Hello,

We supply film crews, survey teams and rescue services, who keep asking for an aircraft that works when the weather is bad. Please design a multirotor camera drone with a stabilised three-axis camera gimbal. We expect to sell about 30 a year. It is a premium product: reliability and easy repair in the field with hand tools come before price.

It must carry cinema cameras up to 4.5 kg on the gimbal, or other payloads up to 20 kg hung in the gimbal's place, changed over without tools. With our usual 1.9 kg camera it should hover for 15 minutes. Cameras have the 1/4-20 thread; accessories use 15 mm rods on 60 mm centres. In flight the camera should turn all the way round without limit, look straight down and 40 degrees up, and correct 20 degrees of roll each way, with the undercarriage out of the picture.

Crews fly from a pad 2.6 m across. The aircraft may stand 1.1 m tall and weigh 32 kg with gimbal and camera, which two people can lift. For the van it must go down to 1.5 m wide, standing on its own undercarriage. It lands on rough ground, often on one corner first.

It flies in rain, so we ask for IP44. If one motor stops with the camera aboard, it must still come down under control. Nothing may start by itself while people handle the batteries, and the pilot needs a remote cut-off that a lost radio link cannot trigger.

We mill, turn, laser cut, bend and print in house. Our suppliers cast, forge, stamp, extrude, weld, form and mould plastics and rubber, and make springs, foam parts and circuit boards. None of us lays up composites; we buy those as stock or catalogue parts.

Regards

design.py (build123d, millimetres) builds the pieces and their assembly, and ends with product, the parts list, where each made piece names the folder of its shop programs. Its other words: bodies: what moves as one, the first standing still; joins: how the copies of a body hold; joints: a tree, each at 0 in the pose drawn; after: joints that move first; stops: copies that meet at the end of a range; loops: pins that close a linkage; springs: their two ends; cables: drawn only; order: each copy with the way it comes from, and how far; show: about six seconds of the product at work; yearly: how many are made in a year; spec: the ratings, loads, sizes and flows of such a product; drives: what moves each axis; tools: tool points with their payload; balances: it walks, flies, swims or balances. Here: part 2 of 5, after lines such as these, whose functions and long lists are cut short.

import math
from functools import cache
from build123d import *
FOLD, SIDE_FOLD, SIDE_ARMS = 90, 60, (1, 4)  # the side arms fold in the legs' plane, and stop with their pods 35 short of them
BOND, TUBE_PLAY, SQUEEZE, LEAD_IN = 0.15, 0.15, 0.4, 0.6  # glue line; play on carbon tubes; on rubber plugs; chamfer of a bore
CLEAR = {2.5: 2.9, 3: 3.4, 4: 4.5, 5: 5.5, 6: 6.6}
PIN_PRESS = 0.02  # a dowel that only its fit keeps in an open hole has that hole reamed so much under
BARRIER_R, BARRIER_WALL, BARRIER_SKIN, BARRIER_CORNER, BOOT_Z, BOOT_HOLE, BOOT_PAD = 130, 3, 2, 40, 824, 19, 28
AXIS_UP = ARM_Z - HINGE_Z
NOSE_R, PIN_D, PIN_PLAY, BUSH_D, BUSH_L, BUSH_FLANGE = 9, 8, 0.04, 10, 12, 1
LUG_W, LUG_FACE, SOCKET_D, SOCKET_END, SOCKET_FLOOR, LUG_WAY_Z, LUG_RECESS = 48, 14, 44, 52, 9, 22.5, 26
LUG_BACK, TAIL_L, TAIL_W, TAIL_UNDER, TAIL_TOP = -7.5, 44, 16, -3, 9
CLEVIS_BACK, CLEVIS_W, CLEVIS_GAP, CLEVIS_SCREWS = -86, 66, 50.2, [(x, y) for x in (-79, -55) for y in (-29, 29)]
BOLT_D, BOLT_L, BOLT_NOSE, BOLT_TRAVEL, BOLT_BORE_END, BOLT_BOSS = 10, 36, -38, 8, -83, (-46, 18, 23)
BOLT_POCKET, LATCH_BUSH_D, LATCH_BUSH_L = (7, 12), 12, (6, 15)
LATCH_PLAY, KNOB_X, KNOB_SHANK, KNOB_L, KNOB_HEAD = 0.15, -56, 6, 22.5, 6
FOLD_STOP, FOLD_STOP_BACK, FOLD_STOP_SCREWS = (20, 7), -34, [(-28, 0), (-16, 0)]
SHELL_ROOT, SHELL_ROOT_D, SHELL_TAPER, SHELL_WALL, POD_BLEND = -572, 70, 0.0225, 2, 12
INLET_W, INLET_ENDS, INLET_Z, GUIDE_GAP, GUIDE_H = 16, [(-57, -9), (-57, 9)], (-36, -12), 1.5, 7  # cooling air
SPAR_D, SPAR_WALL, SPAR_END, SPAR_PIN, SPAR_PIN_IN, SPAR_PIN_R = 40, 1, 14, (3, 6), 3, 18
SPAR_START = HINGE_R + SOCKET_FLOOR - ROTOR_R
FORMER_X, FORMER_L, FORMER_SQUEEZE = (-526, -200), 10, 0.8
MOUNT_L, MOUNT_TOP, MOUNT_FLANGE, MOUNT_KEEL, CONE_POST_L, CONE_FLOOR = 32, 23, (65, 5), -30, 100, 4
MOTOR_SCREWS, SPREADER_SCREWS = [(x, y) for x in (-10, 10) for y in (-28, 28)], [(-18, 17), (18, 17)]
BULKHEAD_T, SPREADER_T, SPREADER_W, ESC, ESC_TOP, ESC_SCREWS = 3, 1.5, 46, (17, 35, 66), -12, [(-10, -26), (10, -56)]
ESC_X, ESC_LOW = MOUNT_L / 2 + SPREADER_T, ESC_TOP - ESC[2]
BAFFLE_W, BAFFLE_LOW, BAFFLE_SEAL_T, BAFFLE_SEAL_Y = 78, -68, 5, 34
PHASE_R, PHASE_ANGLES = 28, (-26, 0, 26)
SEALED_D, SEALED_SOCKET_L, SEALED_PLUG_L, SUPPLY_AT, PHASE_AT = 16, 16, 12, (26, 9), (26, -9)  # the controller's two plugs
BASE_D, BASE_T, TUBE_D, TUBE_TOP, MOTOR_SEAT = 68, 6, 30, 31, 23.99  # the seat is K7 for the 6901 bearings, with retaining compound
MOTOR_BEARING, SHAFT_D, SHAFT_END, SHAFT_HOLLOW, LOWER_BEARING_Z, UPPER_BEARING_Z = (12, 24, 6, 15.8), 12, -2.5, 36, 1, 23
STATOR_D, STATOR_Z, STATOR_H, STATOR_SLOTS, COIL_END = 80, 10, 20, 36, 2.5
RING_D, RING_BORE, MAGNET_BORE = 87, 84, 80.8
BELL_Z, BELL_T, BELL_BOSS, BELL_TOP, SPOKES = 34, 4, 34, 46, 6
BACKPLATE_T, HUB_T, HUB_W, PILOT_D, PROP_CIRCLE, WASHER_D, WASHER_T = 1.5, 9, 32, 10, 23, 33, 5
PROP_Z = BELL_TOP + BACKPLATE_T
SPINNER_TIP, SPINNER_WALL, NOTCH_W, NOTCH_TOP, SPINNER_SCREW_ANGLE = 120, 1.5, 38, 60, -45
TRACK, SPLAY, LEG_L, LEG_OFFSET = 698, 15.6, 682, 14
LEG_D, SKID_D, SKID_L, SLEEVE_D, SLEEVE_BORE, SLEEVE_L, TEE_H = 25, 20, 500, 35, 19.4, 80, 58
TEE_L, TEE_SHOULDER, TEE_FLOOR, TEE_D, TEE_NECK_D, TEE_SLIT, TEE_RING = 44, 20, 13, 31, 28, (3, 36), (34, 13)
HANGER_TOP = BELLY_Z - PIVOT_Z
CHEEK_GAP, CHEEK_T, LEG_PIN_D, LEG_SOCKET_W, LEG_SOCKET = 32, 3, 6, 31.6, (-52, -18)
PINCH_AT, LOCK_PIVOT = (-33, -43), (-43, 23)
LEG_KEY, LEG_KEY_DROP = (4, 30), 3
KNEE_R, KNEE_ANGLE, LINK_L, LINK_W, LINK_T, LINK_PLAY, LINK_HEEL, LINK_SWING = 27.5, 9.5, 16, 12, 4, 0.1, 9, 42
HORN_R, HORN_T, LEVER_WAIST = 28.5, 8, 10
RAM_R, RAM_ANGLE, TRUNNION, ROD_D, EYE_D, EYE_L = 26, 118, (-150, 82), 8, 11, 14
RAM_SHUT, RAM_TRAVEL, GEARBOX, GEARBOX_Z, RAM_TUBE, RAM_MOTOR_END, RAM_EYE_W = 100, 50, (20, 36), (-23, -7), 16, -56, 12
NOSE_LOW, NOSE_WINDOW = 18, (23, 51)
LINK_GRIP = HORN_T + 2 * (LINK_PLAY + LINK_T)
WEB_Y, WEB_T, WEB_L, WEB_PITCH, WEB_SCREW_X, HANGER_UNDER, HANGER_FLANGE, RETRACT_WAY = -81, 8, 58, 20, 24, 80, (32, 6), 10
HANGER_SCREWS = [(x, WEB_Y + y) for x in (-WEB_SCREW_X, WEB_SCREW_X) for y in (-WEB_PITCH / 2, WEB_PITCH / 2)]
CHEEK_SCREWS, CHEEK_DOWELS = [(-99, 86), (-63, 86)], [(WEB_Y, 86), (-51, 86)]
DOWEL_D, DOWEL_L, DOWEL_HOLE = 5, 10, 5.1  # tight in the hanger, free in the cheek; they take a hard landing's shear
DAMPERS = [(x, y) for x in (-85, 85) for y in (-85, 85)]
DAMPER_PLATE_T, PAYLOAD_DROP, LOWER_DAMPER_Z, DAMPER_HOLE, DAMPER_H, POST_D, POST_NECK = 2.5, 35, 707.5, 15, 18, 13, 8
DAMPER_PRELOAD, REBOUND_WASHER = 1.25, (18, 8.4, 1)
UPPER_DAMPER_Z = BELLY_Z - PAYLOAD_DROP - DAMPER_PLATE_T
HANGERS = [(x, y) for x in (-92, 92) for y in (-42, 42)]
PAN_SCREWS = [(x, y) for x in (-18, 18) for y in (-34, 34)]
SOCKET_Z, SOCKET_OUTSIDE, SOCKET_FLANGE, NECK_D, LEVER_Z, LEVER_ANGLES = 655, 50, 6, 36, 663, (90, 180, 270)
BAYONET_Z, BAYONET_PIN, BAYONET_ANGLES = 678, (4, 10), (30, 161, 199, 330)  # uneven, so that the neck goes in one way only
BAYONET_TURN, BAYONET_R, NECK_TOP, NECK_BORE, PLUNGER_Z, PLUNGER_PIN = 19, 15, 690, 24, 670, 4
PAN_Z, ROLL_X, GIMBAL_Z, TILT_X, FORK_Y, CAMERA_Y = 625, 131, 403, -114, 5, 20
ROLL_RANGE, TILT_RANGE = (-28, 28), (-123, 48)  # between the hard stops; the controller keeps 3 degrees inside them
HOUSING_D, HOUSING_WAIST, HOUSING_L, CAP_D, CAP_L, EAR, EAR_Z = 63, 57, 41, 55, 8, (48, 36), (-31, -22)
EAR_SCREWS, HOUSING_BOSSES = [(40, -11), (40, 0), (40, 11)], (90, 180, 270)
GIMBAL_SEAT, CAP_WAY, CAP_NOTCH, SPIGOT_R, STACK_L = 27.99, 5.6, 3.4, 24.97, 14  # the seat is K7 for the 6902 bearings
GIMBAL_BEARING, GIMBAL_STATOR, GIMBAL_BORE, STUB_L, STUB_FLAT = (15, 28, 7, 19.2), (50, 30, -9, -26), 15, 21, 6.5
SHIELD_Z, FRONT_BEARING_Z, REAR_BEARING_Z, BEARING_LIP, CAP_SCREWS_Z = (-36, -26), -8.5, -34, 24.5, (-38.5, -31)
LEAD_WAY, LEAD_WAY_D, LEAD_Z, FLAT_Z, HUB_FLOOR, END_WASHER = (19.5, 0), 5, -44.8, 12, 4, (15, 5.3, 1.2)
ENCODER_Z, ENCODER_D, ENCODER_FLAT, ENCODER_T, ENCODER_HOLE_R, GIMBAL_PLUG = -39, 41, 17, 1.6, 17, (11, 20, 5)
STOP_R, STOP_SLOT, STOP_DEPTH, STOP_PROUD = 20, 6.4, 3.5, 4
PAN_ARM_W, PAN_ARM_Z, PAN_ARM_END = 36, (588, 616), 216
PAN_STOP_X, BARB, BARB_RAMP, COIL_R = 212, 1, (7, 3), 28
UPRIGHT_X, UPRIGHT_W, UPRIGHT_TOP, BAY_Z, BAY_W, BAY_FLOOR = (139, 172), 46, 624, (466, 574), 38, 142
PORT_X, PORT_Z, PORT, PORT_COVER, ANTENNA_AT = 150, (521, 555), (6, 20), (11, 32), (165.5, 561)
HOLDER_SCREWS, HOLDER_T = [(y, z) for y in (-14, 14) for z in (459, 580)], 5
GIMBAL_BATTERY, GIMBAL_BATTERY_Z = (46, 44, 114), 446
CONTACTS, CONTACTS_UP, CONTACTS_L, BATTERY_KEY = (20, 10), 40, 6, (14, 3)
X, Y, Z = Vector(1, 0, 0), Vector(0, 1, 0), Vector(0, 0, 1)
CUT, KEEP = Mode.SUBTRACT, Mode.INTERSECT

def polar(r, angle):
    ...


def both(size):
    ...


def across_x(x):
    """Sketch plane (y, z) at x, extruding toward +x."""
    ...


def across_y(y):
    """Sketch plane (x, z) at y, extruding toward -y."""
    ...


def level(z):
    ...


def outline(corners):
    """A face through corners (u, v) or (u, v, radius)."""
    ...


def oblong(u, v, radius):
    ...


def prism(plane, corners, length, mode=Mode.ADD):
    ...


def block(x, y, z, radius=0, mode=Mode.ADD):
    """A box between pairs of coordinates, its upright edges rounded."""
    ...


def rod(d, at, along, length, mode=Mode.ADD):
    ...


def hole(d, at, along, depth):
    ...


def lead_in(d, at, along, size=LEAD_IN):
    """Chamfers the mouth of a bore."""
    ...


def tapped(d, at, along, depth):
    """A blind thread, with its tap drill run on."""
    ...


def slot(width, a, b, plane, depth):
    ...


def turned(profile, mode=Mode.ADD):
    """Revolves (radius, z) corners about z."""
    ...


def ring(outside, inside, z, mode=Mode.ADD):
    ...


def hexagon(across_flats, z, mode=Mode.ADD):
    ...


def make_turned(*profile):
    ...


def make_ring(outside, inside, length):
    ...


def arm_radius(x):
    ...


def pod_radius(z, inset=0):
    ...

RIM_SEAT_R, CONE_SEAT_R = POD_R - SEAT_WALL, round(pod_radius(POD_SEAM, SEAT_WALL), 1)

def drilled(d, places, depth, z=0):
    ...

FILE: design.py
@cache
def make_lug():
    """The arm's root. Lift presses its tail on the clevis floor; at rest the latch bolt lies over the tail."""
    top = AXIS_UP + LUG_W / 2
    with BuildPart() as lug:
        prism(across_y(LUG_W / 2), [(LUG_BACK, -5.5), (-2.5, -NOSE_R), (LUG_FACE, -NOSE_R), (LUG_FACE, top), (8, top), (LUG_BACK, TAIL_TOP + 5)],
              LUG_W)
        prism(across_x(-NOSE_R), [(-LUG_W / 2, -NOSE_R), (LUG_W / 2, -NOSE_R), (LUG_W / 2, top, LUG_W / 2 - 0.5), (-LUG_W / 2, top, LUG_W / 2 - 0.5)],
              LUG_FACE + NOSE_R, KEEP)
        prism(across_y(TAIL_W / 2), [(-TAIL_L, TAIL_TOP), (-TAIL_L, TAIL_TOP - 4), (4 - TAIL_L, TAIL_UNDER), (0, TAIL_UNDER), (0, TAIL_TOP)], TAIL_W)
        rod(SOCKET_D, (LUG_FACE, 0, AXIS_UP), X, SOCKET_END - LUG_FACE)
        hole(SPAR_D + BOND, (SOCKET_FLOOR, 0, AXIS_UP), X, SOCKET_END)
        lead_in(SPAR_D + BOND, (SOCKET_END, 0, AXIS_UP), -X, 1)
        hole(SPAR_PIN[0], (SOCKET_FLOOR + SPAR_PIN_IN, 0, AXIS_UP), -Z, AXIS_UP + NOSE_R)
        hole(BUSH_D, (0, -LUG_W / 2, 0), Y, LUG_W)
        for side in (-1, 1):
            lead_in(BUSH_D, (0, side * LUG_W / 2, 0), Y * -side)
        hole(BOOT_HOLE, (SOCKET_FLOOR, 0, LUG_WAY_Z), -X, BARRIER_WALL)  # it lets the arm's plugs pass
        hole(LUG_RECESS, (SOCKET_FLOOR - BARRIER_WALL, 0, LUG_WAY_Z), -X, 30)
    return lug.part


@cache
def make_fold_stop():
    """Under the clevis of a side arm; the folded arm's weight keeps its lug on the slanted face. With stop and leg off, it folds as far as the rest."""
    (wide, thick), fold = FOLD_STOP, math.radians(SIDE_FOLD)
    face = lambda z: (-(NOSE_R + z * math.cos(fold)) / math.sin(fold), z)
    low = -NOSE_R - thick
    with BuildPart() as stop:
        prism(across_y(wide / 2), [(FOLD_STOP_BACK, -NOSE_R), (FOLD_STOP_BACK, low, 2), (*face(low), 0.5), face(-NOSE_R)], wide)
        drilled(CLEAR[4], FOLD_STOP_SCREWS, thick, low)
    return stop.part


def make_bush():
    a, b = PIN_D / 2 + 0.02, BUSH_D / 2
    return make_turned((a, -BUSH_L + BUSH_FLANGE), (b, -BUSH_L + BUSH_FLANGE), (b, 0), (7.5, 0), (7.5, BUSH_FLANGE), (a, BUSH_FLANGE))


def make_pin(d, grip, groove, width):
    """A headed pin, its head's bearing face at z = 0, grooved for a DIN 6799 clip."""
    r, g, end = (d - PIN_PLAY) / 2, -grip - 0.2, -grip - width - 2
    return make_turned((0, end), (r - 0.5, end), (r, end + 0.5), (r, g - width), (groove / 2, g - width), (groove / 2, g), (r, g), (r, 0),
                       (d / 2 + 2, 0), (d / 2 + 2, 1.5), (d / 2 + 1.5, 2), (0, 2))


def make_hinge_pin():
    return make_pin(PIN_D, CLEVIS_W, 6, 0.8)


BOLT_PROFILE = [(0, BOLT_POCKET[1] - BOLT_L), (BOLT_POCKET[0] / 2, BOLT_POCKET[1] - BOLT_L), (BOLT_POCKET[0] / 2, -BOLT_L), (BOLT_D / 2 - 0.5, -BOLT_L),
                (BOLT_D / 2, 0.5 - BOLT_L), (BOLT_D / 2, -3), (BOLT_D / 2 - 2, 0), (0, 0)]


@cache
def make_latch_bolt():
    """Its nose at z = 0; the knob's shoulder seats in the spot face, the spring in the pocket. Two polymer bushes guide it over 28."""
    r, at = BOLT_D / 2, KNOB_X - BOLT_NOSE
    with BuildPart() as bolt:
        turned(BOLT_PROFILE)
        hole(4, (r, 0, at), -X, BOLT_D)
        hole(KNOB_SHANK + 0.2, (r, 0, at), -X, 1.5)
    return bolt.part


def make_latch_bush(length):
    return make_ring(LATCH_BUSH_D, BOLT_D + 0.08, length)


def make_latch_knob():
    r = KNOB_SHANK / 2
    return make_turned((0, -7), (1.5, -7), (2, -6.5), (2, -1.3), (1.5, -1.3), (1.5, 0), (r, 0), (r, KNOB_L), (6.5, KNOB_L), (7, KNOB_L + 0.5),
                       (7, KNOB_L + KNOB_HEAD - 1), (6, KNOB_L + KNOB_HEAD), (0, KNOB_L + KNOB_HEAD))


# ================================================================ inside the arm and pod

@cache
def make_spar():
    """Its two notches lie in line; on the pins of lug and mount they set the rotor's axis square to the hinge."""
    length, deep = SPAR_END - SPAR_START, SPAR_PIN_IN + SPAR_PIN[0] / 2 + 0.5
    with BuildPart() as spar:
        ring(SPAR_D, SPAR_D - 2 * SPAR_WALL, (0, length))
        for z in (0, length - deep):
            block((0, SPAR_D), both(SPAR_PIN[0] + 0.1), (z, z + deep), mode=CUT)
    return spar.part


def make_former(x):
    """A foam ring on the spar, drawn free. It centres the shell whatever its wall, and lets it grow with heat and damp."""
    return make_ring(round(4 * (arm_radius(x + FORMER_L / 2) - SHELL_WALL + FORMER_SQUEEZE)) / 2, SPAR_D, FORMER_L)


@cache
def make_motor_mount():
    r, wing, under = SOCKET_D / 2, MOUNT_FLANGE[0] / 2, MOUNT_TOP - MOUNT_FLANGE[1]
    with BuildPart() as mount:
        prism(across_x(-MOUNT_L / 2), [(-r, -9, r - 1), (-4, MOUNT_KEEL, 1), (4, MOUNT_KEEL, 1), (r, -9, r - 1), (r, under), (wing, under),
                                       (wing, MOUNT_TOP), (-wing, MOUNT_TOP), (-wing, under), (-r, under)], MOUNT_L)
        hole(SPAR_D + BOND, (-MOUNT_L / 2, 0, 0), X, MOUNT_L / 2 + SPAR_END)
        hole(SPAR_D - 3, (-MOUNT_L / 2, 0, 0), X, MOUNT_L)
        lead_in(SPAR_D + BOND, (-MOUNT_L / 2, 0, 0), X, 1)
        hole(SPAR_PIN[0], (SPAR_END - SPAR_PIN_IN, 0, 0), -Z, -MOUNT_KEEL)
        drilled(CLEAR[4], MOTOR_SCREWS, MOUNT_FLANGE[1], under)
        for y, z in SPREADER_SCREWS:
            tapped(3, (MOUNT_L / 2, y, z), -X, 8)
        tapped(3, (0, 0, MOUNT_KEEL), Z, 7)
    return mount.part


@cache
def make_bulkhead():
    """Its one window lies over the potted speed controller; what rain comes through runs off that, and out at the cone's tip."""
    with BuildPart() as plate:
        rod(2 * (RIM_SEAT_R - BOND), (0, 0, 0), Z, BULKHEAD_T)
        prism(Plane.XY, [(20, -28, 4), (42, -56), (60, -56), (60, 56), (42, 56), (20, 28, 4)], BULKHEAD_T, CUT)
        drilled(20.5, [(0, 0)], BULKHEAD_T)
        drilled(CLEAR[4], MOTOR_SCREWS, BULKHEAD_T)
    return plate.part


def make_air_guide():
    """Narrows the gap round the magnet ring, so that the bell also draws air from below, over the speed controller."""
    a, b = RING_D / 2 + GUIDE_GAP, RIM_SEAT_R - BOND / 2
    return make_turned((b - 1, 0), (b, 0), (b, GUIDE_H), (a, GUIDE_H), (a, GUIDE_H - 1.2), (b - 1, GUIDE_H - 1.2))


@cache
def make_heat_spreader():
    """It parts the barrel like a baffle: the cooling air goes down its inboard face and comes up over the speed controller's fins.
    With cone and plugs off and its two screws undone behind the panel, it slides down off the leads and out, controller and all."""
    top, tongue, wide = MOUNT_TOP - 0.3, SPREADER_W / 2, BAFFLE_W / 2
    half = [(tongue, ESC_LOW, 3), (tongue, BAFFLE_LOW, 3), (wide, BAFFLE_LOW, 3), (wide, top, 2), (13, top, 1), (13, -6, 6)]
    with BuildPart() as plate:
        prism(Plane.XY, half + [(-y, *rest) for y, *rest in half[::-1]], SPREADER_T)
        drilled(CLEAR[3], SPREADER_SCREWS + [(y, ESC_TOP + z) for y, z in ESC_SCREWS], SPREADER_T)
    return plate.part


@cache
def make_baffle_seal():
    """A foam strip, bonded to the barrel's wall, that closes the gap beside the heat spreader."""
    wall = lambda z: (round(math.sqrt(pod_radius(z, SHELL_WALL) ** 2 - (MOUNT_L / 2 - BAFFLE_SEAL_T / 2) ** 2), 1), z)
    top = MOUNT_TOP - 0.3
    with BuildPart() as seal:
        prism(Plane.XY, [(BAFFLE_SEAL_Y, top), (BAFFLE_SEAL_Y, BAFFLE_LOW), *[wall(z) for z in (BAFFLE_LOW, -45, -20, 0, top)]], BAFFLE_SEAL_T)
    return seal.part


@cache
def make_sealed_socket(key):
    """Potted under the speed controller, mouth down; its shroud laps over the plug's seal. The keys of supply and phases differ."""
    with BuildPart() as socket:
        rod(SEALED_D, (0, 0, 0), Z, SEALED_SOCKET_L)
        hole(SEALED_D - 3, (0, 0, SEALED_SOCKET_L), -Z, 10)
        block((SEALED_D / 2 - 3, SEALED_D / 2 - 1), both(key), (0, SEALED_SOCKET_L))
    return socket.part


@cache
def make_sealed_plug(key):
    r = SEALED_D / 2
    with BuildPart() as plug:
        turned([(0, -9.5), (r - 2.1, -9.5), (r - 1.5, -8.9), (r - 1.5, 0), (r - 0.5, 0), (r - 0.5, SEALED_PLUG_L, 1.5), (0, SEALED_PLUG_L)])
        block((r - 3.2, r), both(key + 0.4), (-10, 0), mode=CUT)
    return plug.part


@cache
def make_speed_controller():
    with BuildPart() as esc:
        block((0, ESC[0]), both(ESC[1]), (-ESC[2], 0), 2)
        for k in range(-3, 4):
            block((ESC[0] - 3, ESC[0]), (4 * k - 1, 4 * k + 1), (-ESC[2], 0), mode=CUT)
        for y, z in ESC_SCREWS:
            hole(3, (0, y, z), X, 8)
    return esc.part


# ================================================================ rotor motor

BASE_PROFILE = [(MOTOR_SEAT / 2 + 0.3, 0), (BASE_D / 2 - 0.5, 0), (BASE_D / 2, 0.5), (BASE_D / 2, BASE_T), (18, BASE_T), (18, STATOR_Z),
                (TUBE_D / 2 - 0.02, STATOR_Z),
                (TUBE_D / 2 - 0.02, TUBE_TOP - 0.5), (TUBE_D / 2 - 0.5, TUBE_TOP), (10.5, TUBE_TOP), (10.5, UPPER_BEARING_Z + MOTOR_BEARING[2]),
                (MOTOR_SEAT / 2, UPPER_BEARING_Z + MOTOR_BEARING[2]), (MOTOR_SEAT / 2, 0.3)]
BELL_PROFILE = [(SHAFT_D / 2, UPPER_BEARING_Z + MOTOR_BEARING[2]), (7.75, UPPER_BEARING_Z + MOTOR_BEARING[2]), (7.75, BELL_Z),
                (RING_BORE / 2 - 0.5, BELL_Z), (RING_BORE / 2 - 0.03, BELL_Z + 0.5),
                (RING_BORE / 2 - 0.03, BELL_Z + 2), (RING_D / 2, BELL_Z + 2), (RING_D / 2, BELL_Z + BELL_T), (BELL_BOSS / 2, BELL_Z + BELL_T),
                (BELL_BOSS / 2, BELL_TOP),
                (7.6, BELL_TOP), (7.6, BELL_TOP - 3), (SHAFT_D / 2 + 0.3, BELL_TOP - 3), (SHAFT_D / 2, BELL_TOP - 3.3)]
PROP_SCREWS = [polar(PROP_CIRCLE / 2, 90 * k) for k in range(4)]
SPINNER_SCREWS = [polar(PROP_CIRCLE / 2, SPINNER_SCREW_ANGLE + a) for a in (0, 180)]


@cache
def make_motor_base():
    with BuildPart() as base:
        turned(BASE_PROFILE)
        drilled(4, MOTOR_SCREWS, BASE_T)
        drilled(9, [polar(PHASE_R, a + side) for a in PHASE_ANGLES for side in (0, 180)], BASE_T)
    return base.part


def toothed(count, root, tip, share):
    """Corners of a ring of teeth, each taking that share of its pitch."""
    step = 360 / count
    return [polar(r, step * (k + f)) for k in range(count) for r, f in ((root, -share / 2), (tip, -share / 2), (tip, share / 2), (root, share / 2))]


@cache
def make_stator():
    with BuildPart() as stator:
        rod(STATOR_D, (0, 0, 0), Z, STATOR_H)
        prism(level(-COIL_END), toothed(STATOR_SLOTS, 29, STATOR_D / 2 - 2, 0.75), STATOR_H + 2 * COIL_END)
        hole(54, (0, 0, -COIL_END), Z, COIL_END)
        hole(54, (0, 0, STATOR_H), Z, COIL_END)
        hole(TUBE_D, (0, 0, 0), Z, STATOR_H)
        drilled(8, [polar(22, 60 * k) for k in range(6)], STATOR_H)
    return stator.part


@cache
def make_magnet_ring():
    with BuildPart() as rotor:
        ring(RING_D, RING_BORE, (STATOR_Z - 2, BELL_Z + 2))
        ring(RING_BORE, MAGNET_BORE, (STATOR_Z, STATOR_Z + STATOR_H))
    return rotor.part


@cache
def make_bell():
    """Its spokes fan air: in under the arm, over the speed controller, up through the windings and out at the blades' notches."""
    with BuildPart() as bell:
        turned(BELL_PROFILE)
        for k in range(SPOKES):
            a = 360 / SPOKES * k
            prism(level(BELL_Z), [(*polar(21, a + 10), 3.2), (*polar(39, a + 5), 3.2), (*polar(39.5, a + 30), 20), (*polar(39, a + 55), 3.2),
                                  (*polar(21, a + 50), 3.2)], BELL_T, CUT)
        drilled(4, PROP_SCREWS, BELL_TOP - BELL_Z, BELL_Z)
    return bell.part


def make_bearing_spacer():
    return make_ring(MOTOR_BEARING[1] - 0.1, 21, UPPER_BEARING_Z - LOWER_BEARING_Z - MOTOR_BEARING[2])


def make_motor_shaft():
    r, seat, top = SHAFT_D / 2, UPPER_BEARING_Z + MOTOR_BEARING[2] + 1, PROP_Z + HUB_T + 3
    groove = [(r, LOWER_BEARING_Z - 1.3), (4.5, LOWER_BEARING_Z - 1.3), (4.5, LOWER_BEARING_Z), (r, LOWER_BEARING_Z)]  # DIN 6799 9
    return make_turned((0, SHAFT_HOLLOW), (3, SHAFT_HOLLOW), (3, SHAFT_END), (r - 0.4, SHAFT_END), (r, SHAFT_END + 0.4), *groove, (r, seat),
                       (r + 0.02, seat + 0.5), (r + 0.02, BELL_TOP - 3), (7.5, BELL_TOP - 3),
                       (7.5, BELL_TOP - 0.2), (PILOT_D / 2 - 0.03, BELL_TOP - 0.2), (PILOT_D / 2 - 0.03, top - 0.5), (PILOT_D / 2 - 0.5, top),
                       (0, top))


@cache
def make_backplate():
    with BuildPart() as plate:
        ring(80, PILOT_D + 0.2, (0, BACKPLATE_T))
        drilled(16, [polar(28.5, 45 * k) for k in range(8)], BACKPLATE_T)
        drilled(CLEAR[4], PROP_SCREWS, BACKPLATE_T)
    return plate.part


@cache
def make_prop_washer():
    with BuildPart() as washer:
        ring(WASHER_D, PILOT_D + 0.3, (0, WASHER_T))
        drilled(CLEAR[4], PROP_SCREWS, WASHER_T)
        drilled(2.5, SPINNER_SCREWS, WASHER_T)
    return washer.part


# ================================================================ legs

CHEEK_BACK = [(-107, HANGER_TOP), (-56, HANGER_TOP), (-29, 74)]
FLANGE_UNDER = HANGER_TOP - HANGER_FLANGE[1]
# The lock's pins as (y, z), with the leg down
KNEE, RAM_PIN = (Vector(LOCK_PIVOT) + Vector(polar(r, a)) for r, a in ((KNEE_R, KNEE_ANGLE), (RAM_R, RAM_ANGLE)))
HORN = KNEE.normalized().rotate(Axis.Z, -math.degrees(math.acos((KNEE.length ** 2 + HORN_R ** 2 - LINK_L ** 2) / (2 * KNEE.length * HORN_R)))) * HORN_R
RAM = Vector(TRUNNION) - RAM_PIN
LOCK_TURN = 2 * (KNEE_ANGLE - math.degrees(math.atan2(-LOCK_PIVOT[1], -LOCK_PIVOT[0])))  # till the knee is as far from the leg's pivot again
STROKE = round((Vector(LOCK_PIVOT) + Vector(polar(RAM_R, RAM_ANGLE - LOCK_TURN)) - Vector(TRUNNION)).length - RAM.length, 2)


def at_x(x, spot):
    return x, spot.X, spot.Y


@cache
def make_retract_cheek():
    """Its tail runs inboard under the belly to the actuator's rear eye."""
    tail = TRUNNION[0] - 9
    with BuildPart() as cheek:
        prism(Plane.XY, [(tail, FLANGE_UNDER - 0.5, 8), (CHEEK_BACK[0][0], FLANGE_UNDER - 0.5), *CHEEK_BACK[:2], (*CHEEK_BACK[2], 30), (1, 51, 14),
                         (10, -10, 9), (-19, -10, 10), (-46, 14, 10), (-80, 42, 20), (-107, 74, 20), (tail, 74, 8)], CHEEK_T)
        block((-110, 0), (FLANGE_UNDER - 0.5, HANGER_TOP), (0, CHEEK_T), mode=CUT)
        drilled(LEG_PIN_D, [(0, 0), LOCK_PIVOT, TRUNNION], CHEEK_T)
        drilled(CLEAR[4], CHEEK_SCREWS, CHEEK_T)
        drilled(DOWEL_HOLE, CHEEK_DOWELS, CHEEK_T)
    return cheek.part


@cache
def make_retract_hanger():
    """Carries the cheeks, and roofs the actuator between them; its flange spreads a fore-and-aft blow on the skid over the webs."""
    with BuildPart() as hanger:
        prism(across_x(-CHEEK_GAP / 2), [*CHEEK_BACK[:2], (*CHEEK_BACK[2], 30), (1, 51, 14), (5.8, NOSE_LOW), (0.3, NOSE_LOW), (-4, 48, 9),
                                         (-32, 70, 30), (-42, HANGER_UNDER, 8), (-107, HANGER_UNDER)], CHEEK_GAP)
        prism(across_y(10), oblong(both(NOSE_WINDOW[0]), (0, NOSE_WINDOW[1]), 5.5), 22, CUT)  # the lock works in this window
        block(both(WEB_L), [WEB_Y + y for y in both(HANGER_FLANGE[0])], (FLANGE_UNDER, HANGER_TOP))
        for y, z in CHEEK_SCREWS:
            for side in (-1, 1):
                tapped(4, (side * CHEEK_GAP / 2, y, z), X * -side, 11)
        for y, z in CHEEK_DOWELS:
            hole(DOWEL_D - PIN_PRESS, (-CHEEK_GAP / 2, y, z), X, CHEEK_GAP)
        drilled(CLEAR[4], HANGER_SCREWS, HANGER_FLANGE[1], FLANGE_UNDER)
        slot(14, (0, WEB_Y - 6), (0, WEB_Y + 6), level(HANGER_UNDER), HANGER_TOP - HANGER_UNDER)
    return hanger.part


@cache
def make_leg_socket():
    """Its horn lies between the lock's links, whose heels land on the shoulders beside it. The slit lets the pinch screw close the bore."""
    half, (low, floor), r = LEG_SOCKET_W / 2, LEG_SOCKET, LINK_W / 2
    horn, link = HORN.rotate(Axis.Z, -SPLAY), (HORN - KNEE).rotate(Axis.Z, -SPLAY).normalized()
    by_link = lambda along, up: tuple(horn + link * along + link.rotate(Axis.Z, 90) * up)[:2]
    fall = polar(-24, LINK_SWING)
    shoulder = [by_link(2.5 + fall[0], fall[1] - r), by_link(2.5, -r), by_link(20, -r)]
    with BuildPart() as socket:
        prism(across_x(-half), [(-38, low, 4), (4, low, 3), (4, -16, 8), (9, -6, 8), by_link(LINK_HEEL, -r), by_link(*polar(r, 14)), by_link(-r, 0),
                                (*by_link(-r, -16), 20), (-13, -7, 12), (-31, -14, 5), (-31, -31, 6.3), (-38, -37, 4)], LEG_SOCKET_W)
        rod(LINK_W, at_x(-half, horn), X, LEG_SOCKET_W)
        for side, x in ((-1, -half), (1, LINK_GRIP / 2)):
            prism(across_x(x if side < 0 else HORN_T / 2), [*shoulder, (30, 40), (-20, 40)], half - HORN_T / 2, CUT)
            prism(across_x(x), [(-20, 9), (20, 9), (20, 40), (-20, 40)], half - LINK_GRIP / 2, CUT)
            prism(level(low), [(side * half, 5), (side * half, -2), (side * (half - 7), 5)], floor - low, CUT)
        hole(LEG_D + TUBE_PLAY, (0, -LEG_OFFSET, low), Z, floor - low)
        lead_in(LEG_D + TUBE_PLAY, (0, -LEG_OFFSET, low), Z, 1)
        block(both(4.4), (-50, -24), (low, 0), mode=CUT)
        for spot in (Vector(), horn):
            hole(LEG_PIN_D, at_x(-half, spot), X, LEG_SOCKET_W)
        hole(LEG_KEY[0] - PIN_PRESS, (-half, -LEG_OFFSET, floor - LEG_KEY_DROP), X, LEG_SOCKET_W)
        hole(CLEAR[4], (-half, *PINCH_AT), X, half)
        hole(4, (0, *PINCH_AT), X, half)
    return socket.part


@cache
def make_lock_lever():
    pivot = Vector(LOCK_PIVOT)
    with BuildSketch() as plate:
        for end, d in ((KNEE, LINK_W), (RAM_PIN, EYE_D)):
            SlotCenterPoint((pivot + end) / 2, end, LEVER_WAIST)
            with Locations(end):
                Circle(d / 2)
        with Locations(pivot):
            Circle(LINK_W / 2)
        fillet(plate.vertices(), 6.3)
    with BuildPart() as lever:
        extrude(Plane.YZ * plate.sketch, HORN_T / 2, both=True)
        rod(LINK_W - 1, at_x(-LEG_SOCKET_W / 2, pivot), X, LEG_SOCKET_W)
        for at in (pivot, KNEE, RAM_PIN):
            hole(LEG_PIN_D, at_x(-LEG_SOCKET_W / 2, at), X, LEG_SOCKET_W)
    return lever.part


@cache
def make_lock_link():
    with BuildPart() as link:
        with BuildSketch():
            SlotCenterPoint((LINK_L / 2, 0), (LINK_L, 0), LINK_W)
            add(outline([(LINK_L, -LINK_W / 2), (LINK_L + LINK_HEEL, -LINK_W / 2, 0.5), (LINK_L + LINK_HEEL, -2, 2),
                         tuple(Vector(LINK_L, 0) + Vector(polar(LINK_W / 2, 37)))[:2]]))
        extrude(amount=LINK_T)
        drilled(LEG_PIN_D, [(0, 0), (LINK_L, 0)], LINK_T)
    return link.part


def make_pivot_pin():
    return make_pin(LEG_PIN_D, CHEEK_GAP + 2 * CHEEK_T, 4, 0.8)


def make_crank_pin():
    return make_pin(LEG_PIN_D, LINK_GRIP, 4, 0.8)


@cache
def make_actuator_case():
    """From its rear eye: gear case, the screw's tube, and the motor under it; the rod leaves toward -z."""
    (wide, deep), nose = GEARBOX, EYE_L - RAM_SHUT
    with BuildPart() as case:
        rod(EYE_D, (-RAM_EYE_W / 2, 0, 0), X, RAM_EYE_W)
        block(both(RAM_EYE_W), both(EYE_D), (GEARBOX_Z[1], 0))
        block(both(wide), (wide / 2 - deep, wide / 2), GEARBOX_Z, 4)
        block(both(RAM_TUBE), both(RAM_TUBE), (nose, GEARBOX_Z[0]), 3)
        block(both(wide), (wide / 2 - deep, 1 - RAM_TUBE / 2), (RAM_MOTOR_END, GEARBOX_Z[0]), 5)
        hole(LEG_PIN_D, (-RAM_EYE_W / 2, 0, 0), X, RAM_EYE_W)
        hole(ROD_D, (0, 0, nose), Z, RAM_TRAVEL + 20)
    return case.part


@cache
def make_actuator_rod():
    """From the pin of its fork."""
    with BuildPart() as ram:
        rod(ROD_D - 0.1, (0, 0, EYE_L), Z, RAM_TRAVEL + 19)
        rod(EYE_D, (-LINK_GRIP / 2, 0, 0), X, LINK_GRIP)
        prism(across_x(-LINK_GRIP / 2), [(-EYE_D / 2, 0), (EYE_D / 2, 0), (ROD_D / 2, EYE_L), (-ROD_D / 2, EYE_L)], LINK_GRIP)
        block(both(HORN_T + 2 * LINK_PLAY), both(EYE_D), (-EYE_D, EYE_L - 3), mode=CUT)
        hole(LEG_PIN_D, (-LINK_GRIP / 2, 0, 0), X, LINK_GRIP)
    return ram.part


TEE_RING_Z, TEE_PINCH_Y, TEE_EAR = TEE_H - TEE_RING[1], TEE_RING[0] / 2 + 1, 14


@cache
def make_tee():
    """It takes a landing on one end of the skid. The two round-ended slits lie where that bends it least; the ring closes them on the leg."""
    half, under, top = TEE_L / 2, SKID_D / 2 + 2.5, TEE_D / 2 + 0.5
    with BuildPart() as tee:
        prism(across_x(-half), [(-under, -under, 11), (under, -under, 11), (top, TEE_SHOULDER), (-top, TEE_SHOULDER)], TEE_L)
        prism(across_y(top), [(-half, -under), (half, -under), (half, 9), (top + 0.5, TEE_SHOULDER), (-top - 0.5, TEE_SHOULDER), (-half, 9)],
              2 * top, KEEP)
        rod(TEE_D, (0, 0, TEE_SHOULDER), Z, TEE_RING_Z - TEE_SHOULDER)
        rod(TEE_NECK_D, (0, 0, TEE_RING_Z), Z, TEE_RING[1])
        hole(SKID_D + 0.25, (-half, 0, 0), X, TEE_L)
        hole(LEG_D + TUBE_PLAY, (0, 0, TEE_FLOOR), Z, TEE_H)
        lead_in(LEG_D + TUBE_PLAY, (0, 0, TEE_H), -Z)
        slot(TEE_SLIT[0], (0, TEE_SLIT[1]), (0, TEE_H + 5), across_y(top), 2 * top)
    return tee.part


@cache
def make_tee_ring():
    d, high = TEE_RING
    with BuildPart() as collar:
        rod(d, (0, 0, 0), Z, high)
        block(both(TEE_EAR), (0, TEE_PINCH_Y + 4), (0, high), 2)
        fillet([e for e in collar.edges().filter_by(Axis.Z) if abs(math.hypot(e.center().X, e.center().Y) - d / 2) < 0.01 and e.center().Y > 1], 2.6)
        hole(TEE_NECK_D + 0.1, (0, 0, 0), Z, high)
        block(both(4.2), (0, d), (0, high), mode=CUT)
        hole(CLEAR[3], (0, TEE_PINCH_Y + 1, high / 2), -X, d)
        hole(3, (0, TEE_PINCH_Y + 1, high / 2), X, d)
    return collar.part

@cache
def make_leg_tube():
    """Its notch sits on the socket's key, and sets the skid fore and aft."""
    length = LEG_L + LEG_SOCKET[1] - TEE_FLOOR
    with BuildPart() as tube:
        ring(LEG_D, LEG_D - 4, (0, length))
        block(both(LEG_D), both(LEG_KEY[0] + 0.2), (length - LEG_KEY_DROP - LEG_KEY[0] / 2 - 0.5, length), mode=CUT)
    return tube.part


def make_sleeve():
    return make_ring(SLEEVE_D, SLEEVE_BORE, SLEEVE_L)


def make_end_cap():
    r, tight = SKID_D / 2, (SKID_D - 2 + SQUEEZE) / 2
    return make_turned((0, -14), (tight - 1, -14), (tight, -12), (tight, 0), (r + 0.5, 0), (r + 0.5, 12, 9.5), (0, 12))


# ================================================================ payload mount

def four_ways(corners):
    """A quarter of an outline, mirrored into the other three."""
    return [(c[0] * x, c[1] * y, *c[2:]) for x, y, turn in ((1, 1, 1), (-1, 1, -1), (-1, -1, 1), (1, -1, -1)) for c in corners[::turn]]


@cache
def make_upper_damper_plate():
    with BuildPart() as plate:
        prism(Plane.XY, four_ways([(102, 62, 20), (113, 76, 14), (108, 102, 16), (24, 97, 6), (24, 66, 6),
                                   (70, 58, 16), (70, 8, 8)]), DAMPER_PLATE_T)  # open at the sides for the retracts
        drilled(DAMPER_HOLE, DAMPERS, DAMPER_PLATE_T)
        drilled(CLEAR[4], HANGERS, DAMPER_PLATE_T)
    return plate.part


@cache
def make_lower_damper_plate():
    with BuildPart() as plate:
        prism(Plane.XY, four_ways([(82, 40, 60), (87, 66, 12), (102, 79, 9), (94, 94, 14), (79, 102, 9), (66, 87, 12), (30, 78, 60)]), DAMPER_PLATE_T)
        drilled(DAMPER_HOLE, DAMPERS, DAMPER_PLATE_T)
        drilled(CLEAR[4], PAN_SCREWS, DAMPER_PLATE_T)
        drilled(30, [(0, 0)], DAMPER_PLATE_T)
        drilled(CLEAR[3], [(x, y) for x in (-46, 46) for y in (-10, 10)], DAMPER_PLATE_T)
    return plate.part


DAMPER_LIP = (DAMPER_H - DAMPER_PLATE_T) / 2
POST_L = UPPER_DAMPER_Z - LOWER_DAMPER_Z + DAMPER_H


def make_isolator():
    """One half of a two-piece mount, its pilot in the plate, drawn free; the post's screw draws it 14 % shorter. At 34 N/mm a half, a post stays
    preloaded to 85 N: the rated 20 kg squeeze it by 22 %, and by 27 % at full thrust. Gimbal and camera ride at 26 Hz, under the rotors' 50."""
    a, b, free = POST_NECK / 2 - 0.1, DAMPER_HOLE / 2, DAMPER_LIP + DAMPER_PRELOAD
    return make_turned((a, -DAMPER_PLATE_T / 2), (b, -DAMPER_PLATE_T / 2), (b, 0), (12, 0), (12, free, 3), (a, free))


def make_damper_post():
    a, b, h, bore = POST_NECK / 2, POST_D / 2, DAMPER_H + REBOUND_WASHER[2], [(2, 0), (2, 9), (1.65, 9), (1.65, 11), (0, 11)]
    return make_turned(*bore[::-1], (a - 0.4, 0), (a, 0.4), (a, h), (b, h), (b, POST_L - h), (a, POST_L - h), (a, POST_L - 0.4), (a - 0.4, POST_L),
                       *[(r, POST_L - z) for r, z in bore])


# ================================================================ gimbal

@cache
def make_mount_socket():
    """The quick release under the dampers. The gimbal's neck hangs on its four bayonet pins, a sprung plunger keeps it from turning back,
    and three levers take up the play."""
    under = LOWER_DAMPER_Z - SOCKET_FLANGE
    with BuildPart() as socket:
        block(both(SOCKET_OUTSIDE), both(84), (under, LOWER_DAMPER_Z), 6)
        rod(SOCKET_OUTSIDE, (0, 0, SOCKET_Z), Z, under - SOCKET_Z)
        hole(NECK_D, (0, 0, SOCKET_Z), Z, LOWER_DAMPER_Z - SOCKET_Z)
        lead_in(NECK_D, (0, 0, SOCKET_Z), Z, 1)
        drilled(4, PAN_SCREWS, SOCKET_FLANGE, under)
        for d, z, angles in ((4, LEVER_Z, LEVER_ANGLES), (BAYONET_PIN[0] - PIN_PRESS, BAYONET_Z, BAYONET_ANGLES), (6, PLUNGER_Z, [0])):
            for a in angles:
                hole(d, (*polar(16, a), z), (*polar(1, a), 0), 10)
    return socket.part


@cache
def make_plunger():
    with BuildPart() as plunger:
        turned([(0, -11.5), (PLUNGER_PIN / 2 - 0.5, -11.5), (PLUNGER_PIN / 2, -11), (PLUNGER_PIN / 2, -6.5), (3, -6.5), (3, 0), (2, 0), (2, 5), (4, 5),
                (6, 11), (6, 14, 1.5), (0, 14)])
        hexagon(7, (0, 4))
    return plunger.part


NECK_FLOOR, NECK_R, NECK_SHOULDER, LEVER_SEAT = PAN_Z + STUB_L + HUB_FLOOR, NECK_D / 2 - 0.03, SOCKET_Z - 0.2, NECK_D / 2 - 0.5
BAYONET_GROOVE = (BAYONET_Z - BAYONET_PIN[0] / 2 - 0.3, BAYONET_Z + BAYONET_PIN[0] / 2)
NECK_PROFILE = [(GIMBAL_BORE / 2 + 0.3, PAN_Z + 1), (25.5, PAN_Z + 1), (26, PAN_Z + 1.5), (26, NECK_SHOULDER), (NECK_R, NECK_SHOULDER),
                *[corner for r, (low, high) in ((LEVER_SEAT, (LEVER_Z - 2.1, LEVER_Z + 2.1)), (BAYONET_R - 0.2, BAYONET_GROOVE))
                  for corner in ((NECK_R, low), (r, low), (r, high), (NECK_R, high))],
                (NECK_R, NECK_TOP - 1), (NECK_R - 1, NECK_TOP), (NECK_BORE / 2, NECK_TOP), (NECK_BORE / 2, NECK_FLOOR), (2.75, NECK_FLOOR),
                (2.75, PAN_Z + STUB_L), (GIMBAL_BORE / 2, PAN_Z + STUB_L), (GIMBAL_BORE / 2, PAN_Z + 1.3)]


@cache
def make_mount_neck():
    with BuildPart() as neck:
        turned(NECK_PROFILE)
        for a in BAYONET_ANGLES:  # the pins' ways in
            slot(BAYONET_PIN[0] + 0.6, polar(BAYONET_R + 1.8, a + BAYONET_TURN), polar(NECK_D, a + BAYONET_TURN), level(BAYONET_GROOVE[1]), NECK_TOP)
        hole(PLUNGER_PIN + 0.1, (0, 0, PLUNGER_Z), X, NECK_D)
        hole(4, (5, 0, PAN_Z + FLAT_Z), X, 22)
        hole(5, (17, 0, PAN_Z + FLAT_Z), X, 10)
        drilled(13, [polar(17, 60 * k) for k in range(1, 6)], STUB_L, PAN_Z + 1)
    return neck.part


STOP_PINS = ((270, ROLL_RANGE), (90, TILT_RANGE))  # where the pin of each axis stands on the motor's face


@cache
def make_motor_housing():
    """The two arcs in its face are the hard stops of roll and tilt."""
    short = math.degrees((STOP_SLOT - DOWEL_D) / 2 / STOP_R)
    with BuildPart() as housing:
        rod(HOUSING_WAIST, (0, 0, EAR_Z[1]), -Z, HOUSING_L + EAR_Z[1])
        for a in HOUSING_BOSSES:
            rod(9, (*polar(HOUSING_D / 2 - 4.6, a), EAR_Z[1]), -Z, HOUSING_L + EAR_Z[1])
        prism(level(EAR_Z[0]), [(0, -EAR[1] / 2), (EAR[0], -EAR[1] / 2, 5), (EAR[0], EAR[1] / 2, 5), (0, EAR[1] / 2)], EAR_Z[1] - EAR_Z[0])
        fillet([e for e in housing.edges().filter_by(Axis.Z) if abs(math.hypot(e.center().X, e.center().Y) - HOUSING_WAIST / 2) < 0.01
                and abs(e.center().Y) > 1], 6.5)
        rod(HOUSING_D, (0, 0, 0), -Z, -EAR_Z[1])
        hole(GIMBAL_STATOR[0], (0, 0, GIMBAL_STATOR[2]), -Z, HOUSING_L)
        lead_in(GIMBAL_STATOR[0], (0, 0, -HOUSING_L), Z)
        hole(GIMBAL_SEAT, (0, 0, FRONT_BEARING_Z + GIMBAL_BEARING[2]), -Z, 10)
        lead_in(GIMBAL_SEAT, (0, 0, GIMBAL_STATOR[2]), Z)
        hole(BEARING_LIP, (0, 0, 0), -Z, 10)
        with BuildSketch() as arcs:
            for pin, (first, last) in STOP_PINS:
                SlotArc(Edge.make_circle(STOP_R, start_angle=pin + first + short, end_angle=pin + last - short), STOP_SLOT)
        extrude(arcs.sketch, STOP_DEPTH, dir=-Z, mode=CUT)
        drilled(CLEAR[4], EAR_SCREWS, EAR_Z[1] - EAR_Z[0], EAR_Z[0])
        for z in CAP_SCREWS_Z:  # set screws for the cap, and for the end shield, which they clock
            hole(3, (0, -HOUSING_D / 2, z), Y, HOUSING_D)
    return housing.part


STACK_Z = (sum(GIMBAL_STATOR[2:]) - STACK_L) / 2


@cache
def make_gimbal_stator():
    outside, inside, front, back = GIMBAL_STATOR
    with BuildPart() as stator:
        ring(outside - 0.06, outside - 5, (back, front))
        ring(outside - 5, inside, (STACK_Z, STACK_Z + STACK_L))
        with BuildPart(mode=Mode.PRIVATE) as coils:
            prism(level(back + 0.5), toothed(12, inside / 2 + 2, outside / 2 - 3, 0.8), front - back - 1)
            hole(inside + 2, (0, 0, back), Z, front - back)
        add(coils.part)
    return stator.part


SHOULDER_D, REAR_SHOULDER = 17.5, REAR_BEARING_Z + GIMBAL_BEARING[2] + 0.1
GIMBAL_SHAFT_PROFILE = [(0, REAR_BEARING_Z + 0.5), (3.03, REAR_BEARING_Z + 0.5), (3.03, REAR_BEARING_Z - 1), (7.1, REAR_BEARING_Z - 1),
                        (7.5, REAR_BEARING_Z - 0.6), (7.5, REAR_SHOULDER), (SHOULDER_D / 2, REAR_SHOULDER),
                        (SHOULDER_D / 2, FRONT_BEARING_Z), (7.5, FRONT_BEARING_Z), (7.5, -1), (7.485, -0.8), (7.485, STUB_L - 0.5), (7, STUB_L),
                        (2.5, STUB_L), (2.5, STUB_L - 9.5), (2.1, STUB_L - 9.5), (2.1, STUB_L - 12), (0, STUB_L - 12)]


@cache
def make_gimbal_shaft():
    with BuildPart() as shaft:
        turned(GIMBAL_SHAFT_PROFILE)
        block((STUB_FLAT, 10), both(12), (FLAT_Z - 3.2, FLAT_Z + 3.2), mode=CUT)
    return shaft.part


SHIELD_PROFILE = [(BEARING_LIP / 2, SHIELD_Z[0]), (SPIGOT_R, SHIELD_Z[0]), (SPIGOT_R, SHIELD_Z[1] - 0.4), (SPIGOT_R - 0.4, SHIELD_Z[1]),
                  (GIMBAL_SEAT / 2 + 0.5, SHIELD_Z[1]), (GIMBAL_SEAT / 2, SHIELD_Z[1] - 0.5), (GIMBAL_SEAT / 2, REAR_BEARING_Z),
                  (BEARING_LIP / 2, REAR_BEARING_Z)]
CAP_PROFILE = [(0, -HOUSING_L - CAP_L), (CAP_D / 2 - 1.5, -HOUSING_L - CAP_L), (CAP_D / 2, 1.5 - HOUSING_L - CAP_L), (CAP_D / 2, -HOUSING_L - 0.2),
               (SPIGOT_R, -HOUSING_L - 0.2), (SPIGOT_R, SHIELD_Z[0] - 0.4), (SPIGOT_R - 0.4, SHIELD_Z[0]),
               (23, SHIELD_Z[0]), (23, 1.2 - HOUSING_L - CAP_L), (0, 1.2 - HOUSING_L - CAP_L)]
ENCODER_HOLES = [(0, -ENCODER_HOLE_R), (0, ENCODER_HOLE_R)]


@cache
def make_end_shield():
    with BuildPart() as shield:
        turned(SHIELD_PROFILE)
        drilled(2.5, ENCODER_HOLES, SHIELD_Z[1] - SHIELD_Z[0], SHIELD_Z[0])
        drilled(LEAD_WAY_D, [LEAD_WAY, (-LEAD_WAY[0], 0)], SHIELD_Z[1] - SHIELD_Z[0], SHIELD_Z[0])
    return shield.part


@cache
def make_motor_cap():
    """The lead, with its plugs on, and its split bush are pushed into the keyhole, which the housing then closes."""
    with BuildPart() as cap:
        turned(CAP_PROFILE)
        hole(CAP_WAY, (-CAP_D / 2, 0, LEAD_Z), X, 6)
        slot(CAP_NOTCH, (0, LEAD_Z), (0, SHIELD_Z[0]), across_x(-CAP_D / 2), 6)
    return cap.part


@cache
def make_encoder_board():
    with BuildPart() as board:
        rod(ENCODER_D, (0, 0, 0), Z, ENCODER_T)
        block((ENCODER_FLAT, ENCODER_D), both(ENCODER_D), (0, ENCODER_T), mode=CUT)  # the phases pass here
        drilled(2.7, ENCODER_HOLES, ENCODER_T)
    return board.part


@cache
def make_pan_collar():
    """The ribbed grip round the pan motor."""
    with BuildPart() as collar:
        ring(HOUSING_D + 4, HOUSING_D + 2 * BOND, (-24, -2))
        for a in LEVER_ANGLES:
            prism(Plane(origin=(0, 0, 0), x_dir=(*polar(1, a), 0), z_dir=(*polar(1, a - 90), 0)).offset(-4),
                  [(33, -22), (38.5, -16, 2), (38.5, -4, 2), (33, -4)], 8)
        block((0, 40), both(EAR[1] + 14), (-24, -2), mode=CUT)
    return collar.part


TONGUE = HOUSING_D / 2 + 1.5


@cache
def make_pan_arm():
    low, high = PAN_ARM_Z
    with BuildPart() as arm:
        block((TONGUE, PAN_ARM_END), both(PAN_ARM_W), PAN_ARM_Z)
        for side in (-1, 1):
            for z in (low, high - 5):
                block((56, PAN_ARM_END + 10), (side * (PAN_ARM_W / 2 - 5), side * 30), (z, z + 5), 6.5, CUT)
        block((TONGUE, EAR[0] + 1), both(PAN_ARM_W), (low, PAN_Z + EAR_Z[1]), mode=CUT)
        for y in both(PAN_ARM_W):  # lead-ins for the upright
            prism(level(low), [(PAN_ARM_END - 3, y), (PAN_ARM_END, y), (PAN_ARM_END, y * 0.94)], high - low, CUT)
        for a, b in ((64, 122), (146, 196)):
            slot(20, (a, 0), (b, 0), level(low), high - low - 4)
        drilled(4, EAR_SCREWS, 13, PAN_Z + EAR_Z[1])
        tapped(3, (PAN_STOP_X, 0, high), -Z, 7.5)  # the screw here keeps a loosened upright on the arm
    return arm.part


UPRIGHT_LEVER = (sum(UPRIGHT_X) / 2, -UPRIGHT_W / 2, sum(PAN_ARM_Z) / 2)
BAY_WAYS, BAY_WAY_D = (563, 164), (10, 12)  # height of the pan lead's hole, and x of the lower leads' hole; both pass the plugs


@cache
def make_upright():
    """Slides on the pan arm to balance it; its bay holds the gimbal's controller."""
    front, back = UPRIGHT_X
    window = lambda grow: oblong(both(PAN_ARM_W + 0.1 + 2 * grow), (PAN_ARM_Z[0] - 0.05 - grow, PAN_ARM_Z[1] + 0.05 + grow), 5.2 + grow)
    with BuildPart() as upright:
        prism(across_x(front), oblong(both(UPRIGHT_W), (GIMBAL_Z + TONGUE, UPRIGHT_TOP), 5), back - front)
        block((ROLL_X - EAR_Z[1], back), both(UPRIGHT_W), (GIMBAL_Z, GIMBAL_Z + EAR[0] + 1), mode=CUT)
        prism(across_x(front), window(0), back - front, CUT)
        loft([across_x(front) * outline(window(LEAD_IN)), across_x(front + LEAD_IN) * outline(window(0))], ruled=True, mode=CUT)
        prism(across_x(BAY_FLOOR), oblong(both(BAY_W), BAY_Z, 6.5), back - BAY_FLOOR, CUT)
        prism(across_x(front), oblong(both(32), (470, 548), 6.5), 1, CUT)
        for z in range(460, 500, 8):
            for y in (UPRIGHT_W / 2, 1 - UPRIGHT_W / 2):
                slot(4.4, (front - 4, z + 2), (front + 12, z + 2), across_y(y), 1)
        for up, y in EAR_SCREWS:
            hole(4, (front, y, GIMBAL_Z + up), X, ROLL_X - EAR_Z[1] - front)
        for y, z in HOLDER_SCREWS:
            tapped(3, (back, y, z), -X, 7)
            if z < BAY_Z[0]:
                hole(6.5, (front, y, z), X, 20)
        for z in PORT_Z:
            slot(PORT[0], (PORT_X, z - PORT[1] / 2), (PORT_X, z + PORT[1] / 2), across_y(-BAY_W / 2), (UPRIGHT_W - BAY_W) / 2)
        hole(4.5, (ANTENNA_AT[0], -UPRIGHT_W / 2, ANTENNA_AT[1]), Y, 6)
        hole(4, UPRIGHT_LEVER, Y, 6)
        hole(BAY_WAY_D[0], (front, 0, BAY_WAYS[0]), X, 6)
        hole(BAY_WAY_D[1], (BAY_WAYS[1], 0, BAY_Z[0]), -Z, 16)
    return upright.part


@cache
def make_port_cover():
    with BuildPart() as cover:
        block(both(PORT_COVER[0]), both(PORT_COVER[1]), (0, 1), 2)
        with BuildSketch() as plug:
            SlotCenterPoint((0, 0), (0, PORT[1] / 2), PORT[0] + SQUEEZE)
        extrude(plug.sketch, -3)
    return cover.part


@cache
def make_antenna():
    with BuildPart() as antenna:
        turned([(0, -4), (2.2, -4), (2.2, 0), (6, 0), (6, 6, 1.5), (0, 6)])
        rod(4, (0, 0, 3), X, 17)
    return antenna.part


@cache
def make_battery_holder():
    """The lid of the bay. Barbs on its sprung hood and on the tongue of its shoe catch the battery; a finger bends each aside.
    Their ramps and the shoe's chamfers lead it in, and the rib beside the tongue takes it one way up only."""
    x, (deep, wide, high), low, (ramp, flare) = UPRIGHT_X[1] + HOLDER_T, GIMBAL_BATTERY, GIMBAL_BATTERY_Z, BARB_RAMP
    top, end, inside = low + high + 0.2, x + deep + 0.2, wide / 2 + 0.25
    with BuildPart() as holder:
        prism(across_x(UPRIGHT_X[1]), oblong(both(UPRIGHT_W), (low - 4, PAN_ARM_Z[0] - 3), 4), HOLDER_T)
        block((x - 2, end), both(wide + 6), (low - 4, low + 10))
        prism(level(low), [(u, side * v) for side in (1, -1) for u, v in ((x, inside), (end - 4, inside), (end, inside + 2))[::side]], 10, CUT)
        for side in (-1, 1):
            block((x + 4, end), (side * 8, side * 9.2), (low - 4, low), mode=CUT)
            prism(across_y(side * 17 + 8), [(end - 4, low), (end, low), (end, low - 2)], 16, CUT)
        prism(across_y(BATTERY_KEY[0] + BATTERY_KEY[1] / 2), [(x, low), (end - 4, low), (end - 10, low + BATTERY_KEY[1]), (x, low + BATTERY_KEY[1])],
              BATTERY_KEY[1])
        prism(across_y(8), [(end, low + BARB), (end + ramp, low - flare), (end + ramp + 5, low - 13, 1), (end + ramp + 2, low - 15, 1),
                            (end + ramp - 4, low - 4), (end, low - 4)], 16)  # barb and finger rest
        prism(across_y(18), [(x, top), (end, top), (end, low + high - BARB), (end + ramp, top + flare), (end + ramp - 1, top + flare + 2),
                             (end, top + 2.6), (x, top + 2.6)], 36)
        block((x + 8, end - 2), both(20), (top, top + 3), 3, CUT)
        for y, z in HOLDER_SCREWS:
            hole(CLEAR[3], (UPRIGHT_X[1], y, z), X, HOLDER_T)
            hole(6.2, (x - 2, y, z), X, 2)
        block((UPRIGHT_X[1], x), both(CONTACTS[0] + BOND), [low + CONTACTS_UP + v for v in both(CONTACTS[1] + BOND)], mode=CUT)
    return holder.part


@cache
def make_contact_block():
    """From the holder's inner face; its nose goes into the battery"""
    with BuildPart() as contacts:
        block(both(CONTACTS[0] + 4), both(CONTACTS[1] + 4), (-2, 0), 1)
        block(both(CONTACTS[0]), both(CONTACTS[1]), (0, HOLDER_T + CONTACTS_L))
        chamfer(contacts.faces().sort_by(Axis.Z)[-1].edges(), 1.5)
    return contacts.part


@cache
def make_gimbal_battery():
    deep, wide, high = GIMBAL_BATTERY
    with BuildPart() as battery:
        block((0, deep), both(wide), (0, high), 5)
        for z in (12, 39, 66):
            for y in (wide / 2, 1 - wide / 2):
                prism(across_y(y), oblong((6, deep - 6), (z, z + 23), 3), 1, CUT)
        for y in (wide / 2, 1.5 - wide / 2):
            prism(across_y(y), oblong((9, 29), (high - 16, high - 3), 2), 1.5, CUT)
        ring_groove = make_ring(13, 10, 1).moved(Pos(deep - 11, 0, high - 1))  # its button and charge lamps
        add(ring_groove, mode=CUT)
        drilled(2, [(x, 0) for x in range(11, 27, 5)], 1, high - 1)
        block((0, deep), [BATTERY_KEY[0] + v for v in both(BATTERY_KEY[1] + 0.8)], (0, BATTERY_KEY[1] + 0.4), mode=CUT)
        block((0, CONTACTS_L + 0.5), both(CONTACTS[0] + 0.3), [CONTACTS_UP + v for v in both(CONTACTS[1] + 0.3)], mode=CUT)
    return battery.part


def lattice(start, end, count, lean=5):
    """Two rows of slanted windows, mirrored about the bar's middle."""
    step = (end - start) / count
    return [[(start + k * step + u, side * v, 3.2) for u, v in ((0, 2.5), (step - 4 - lean, 2.5), (step - 4, 14.5), (lean, 14.5))]
            for k in range(count) for side in (-1, 1)]


HUB_FACE = ROLL_X - STUB_L - HUB_FLOOR
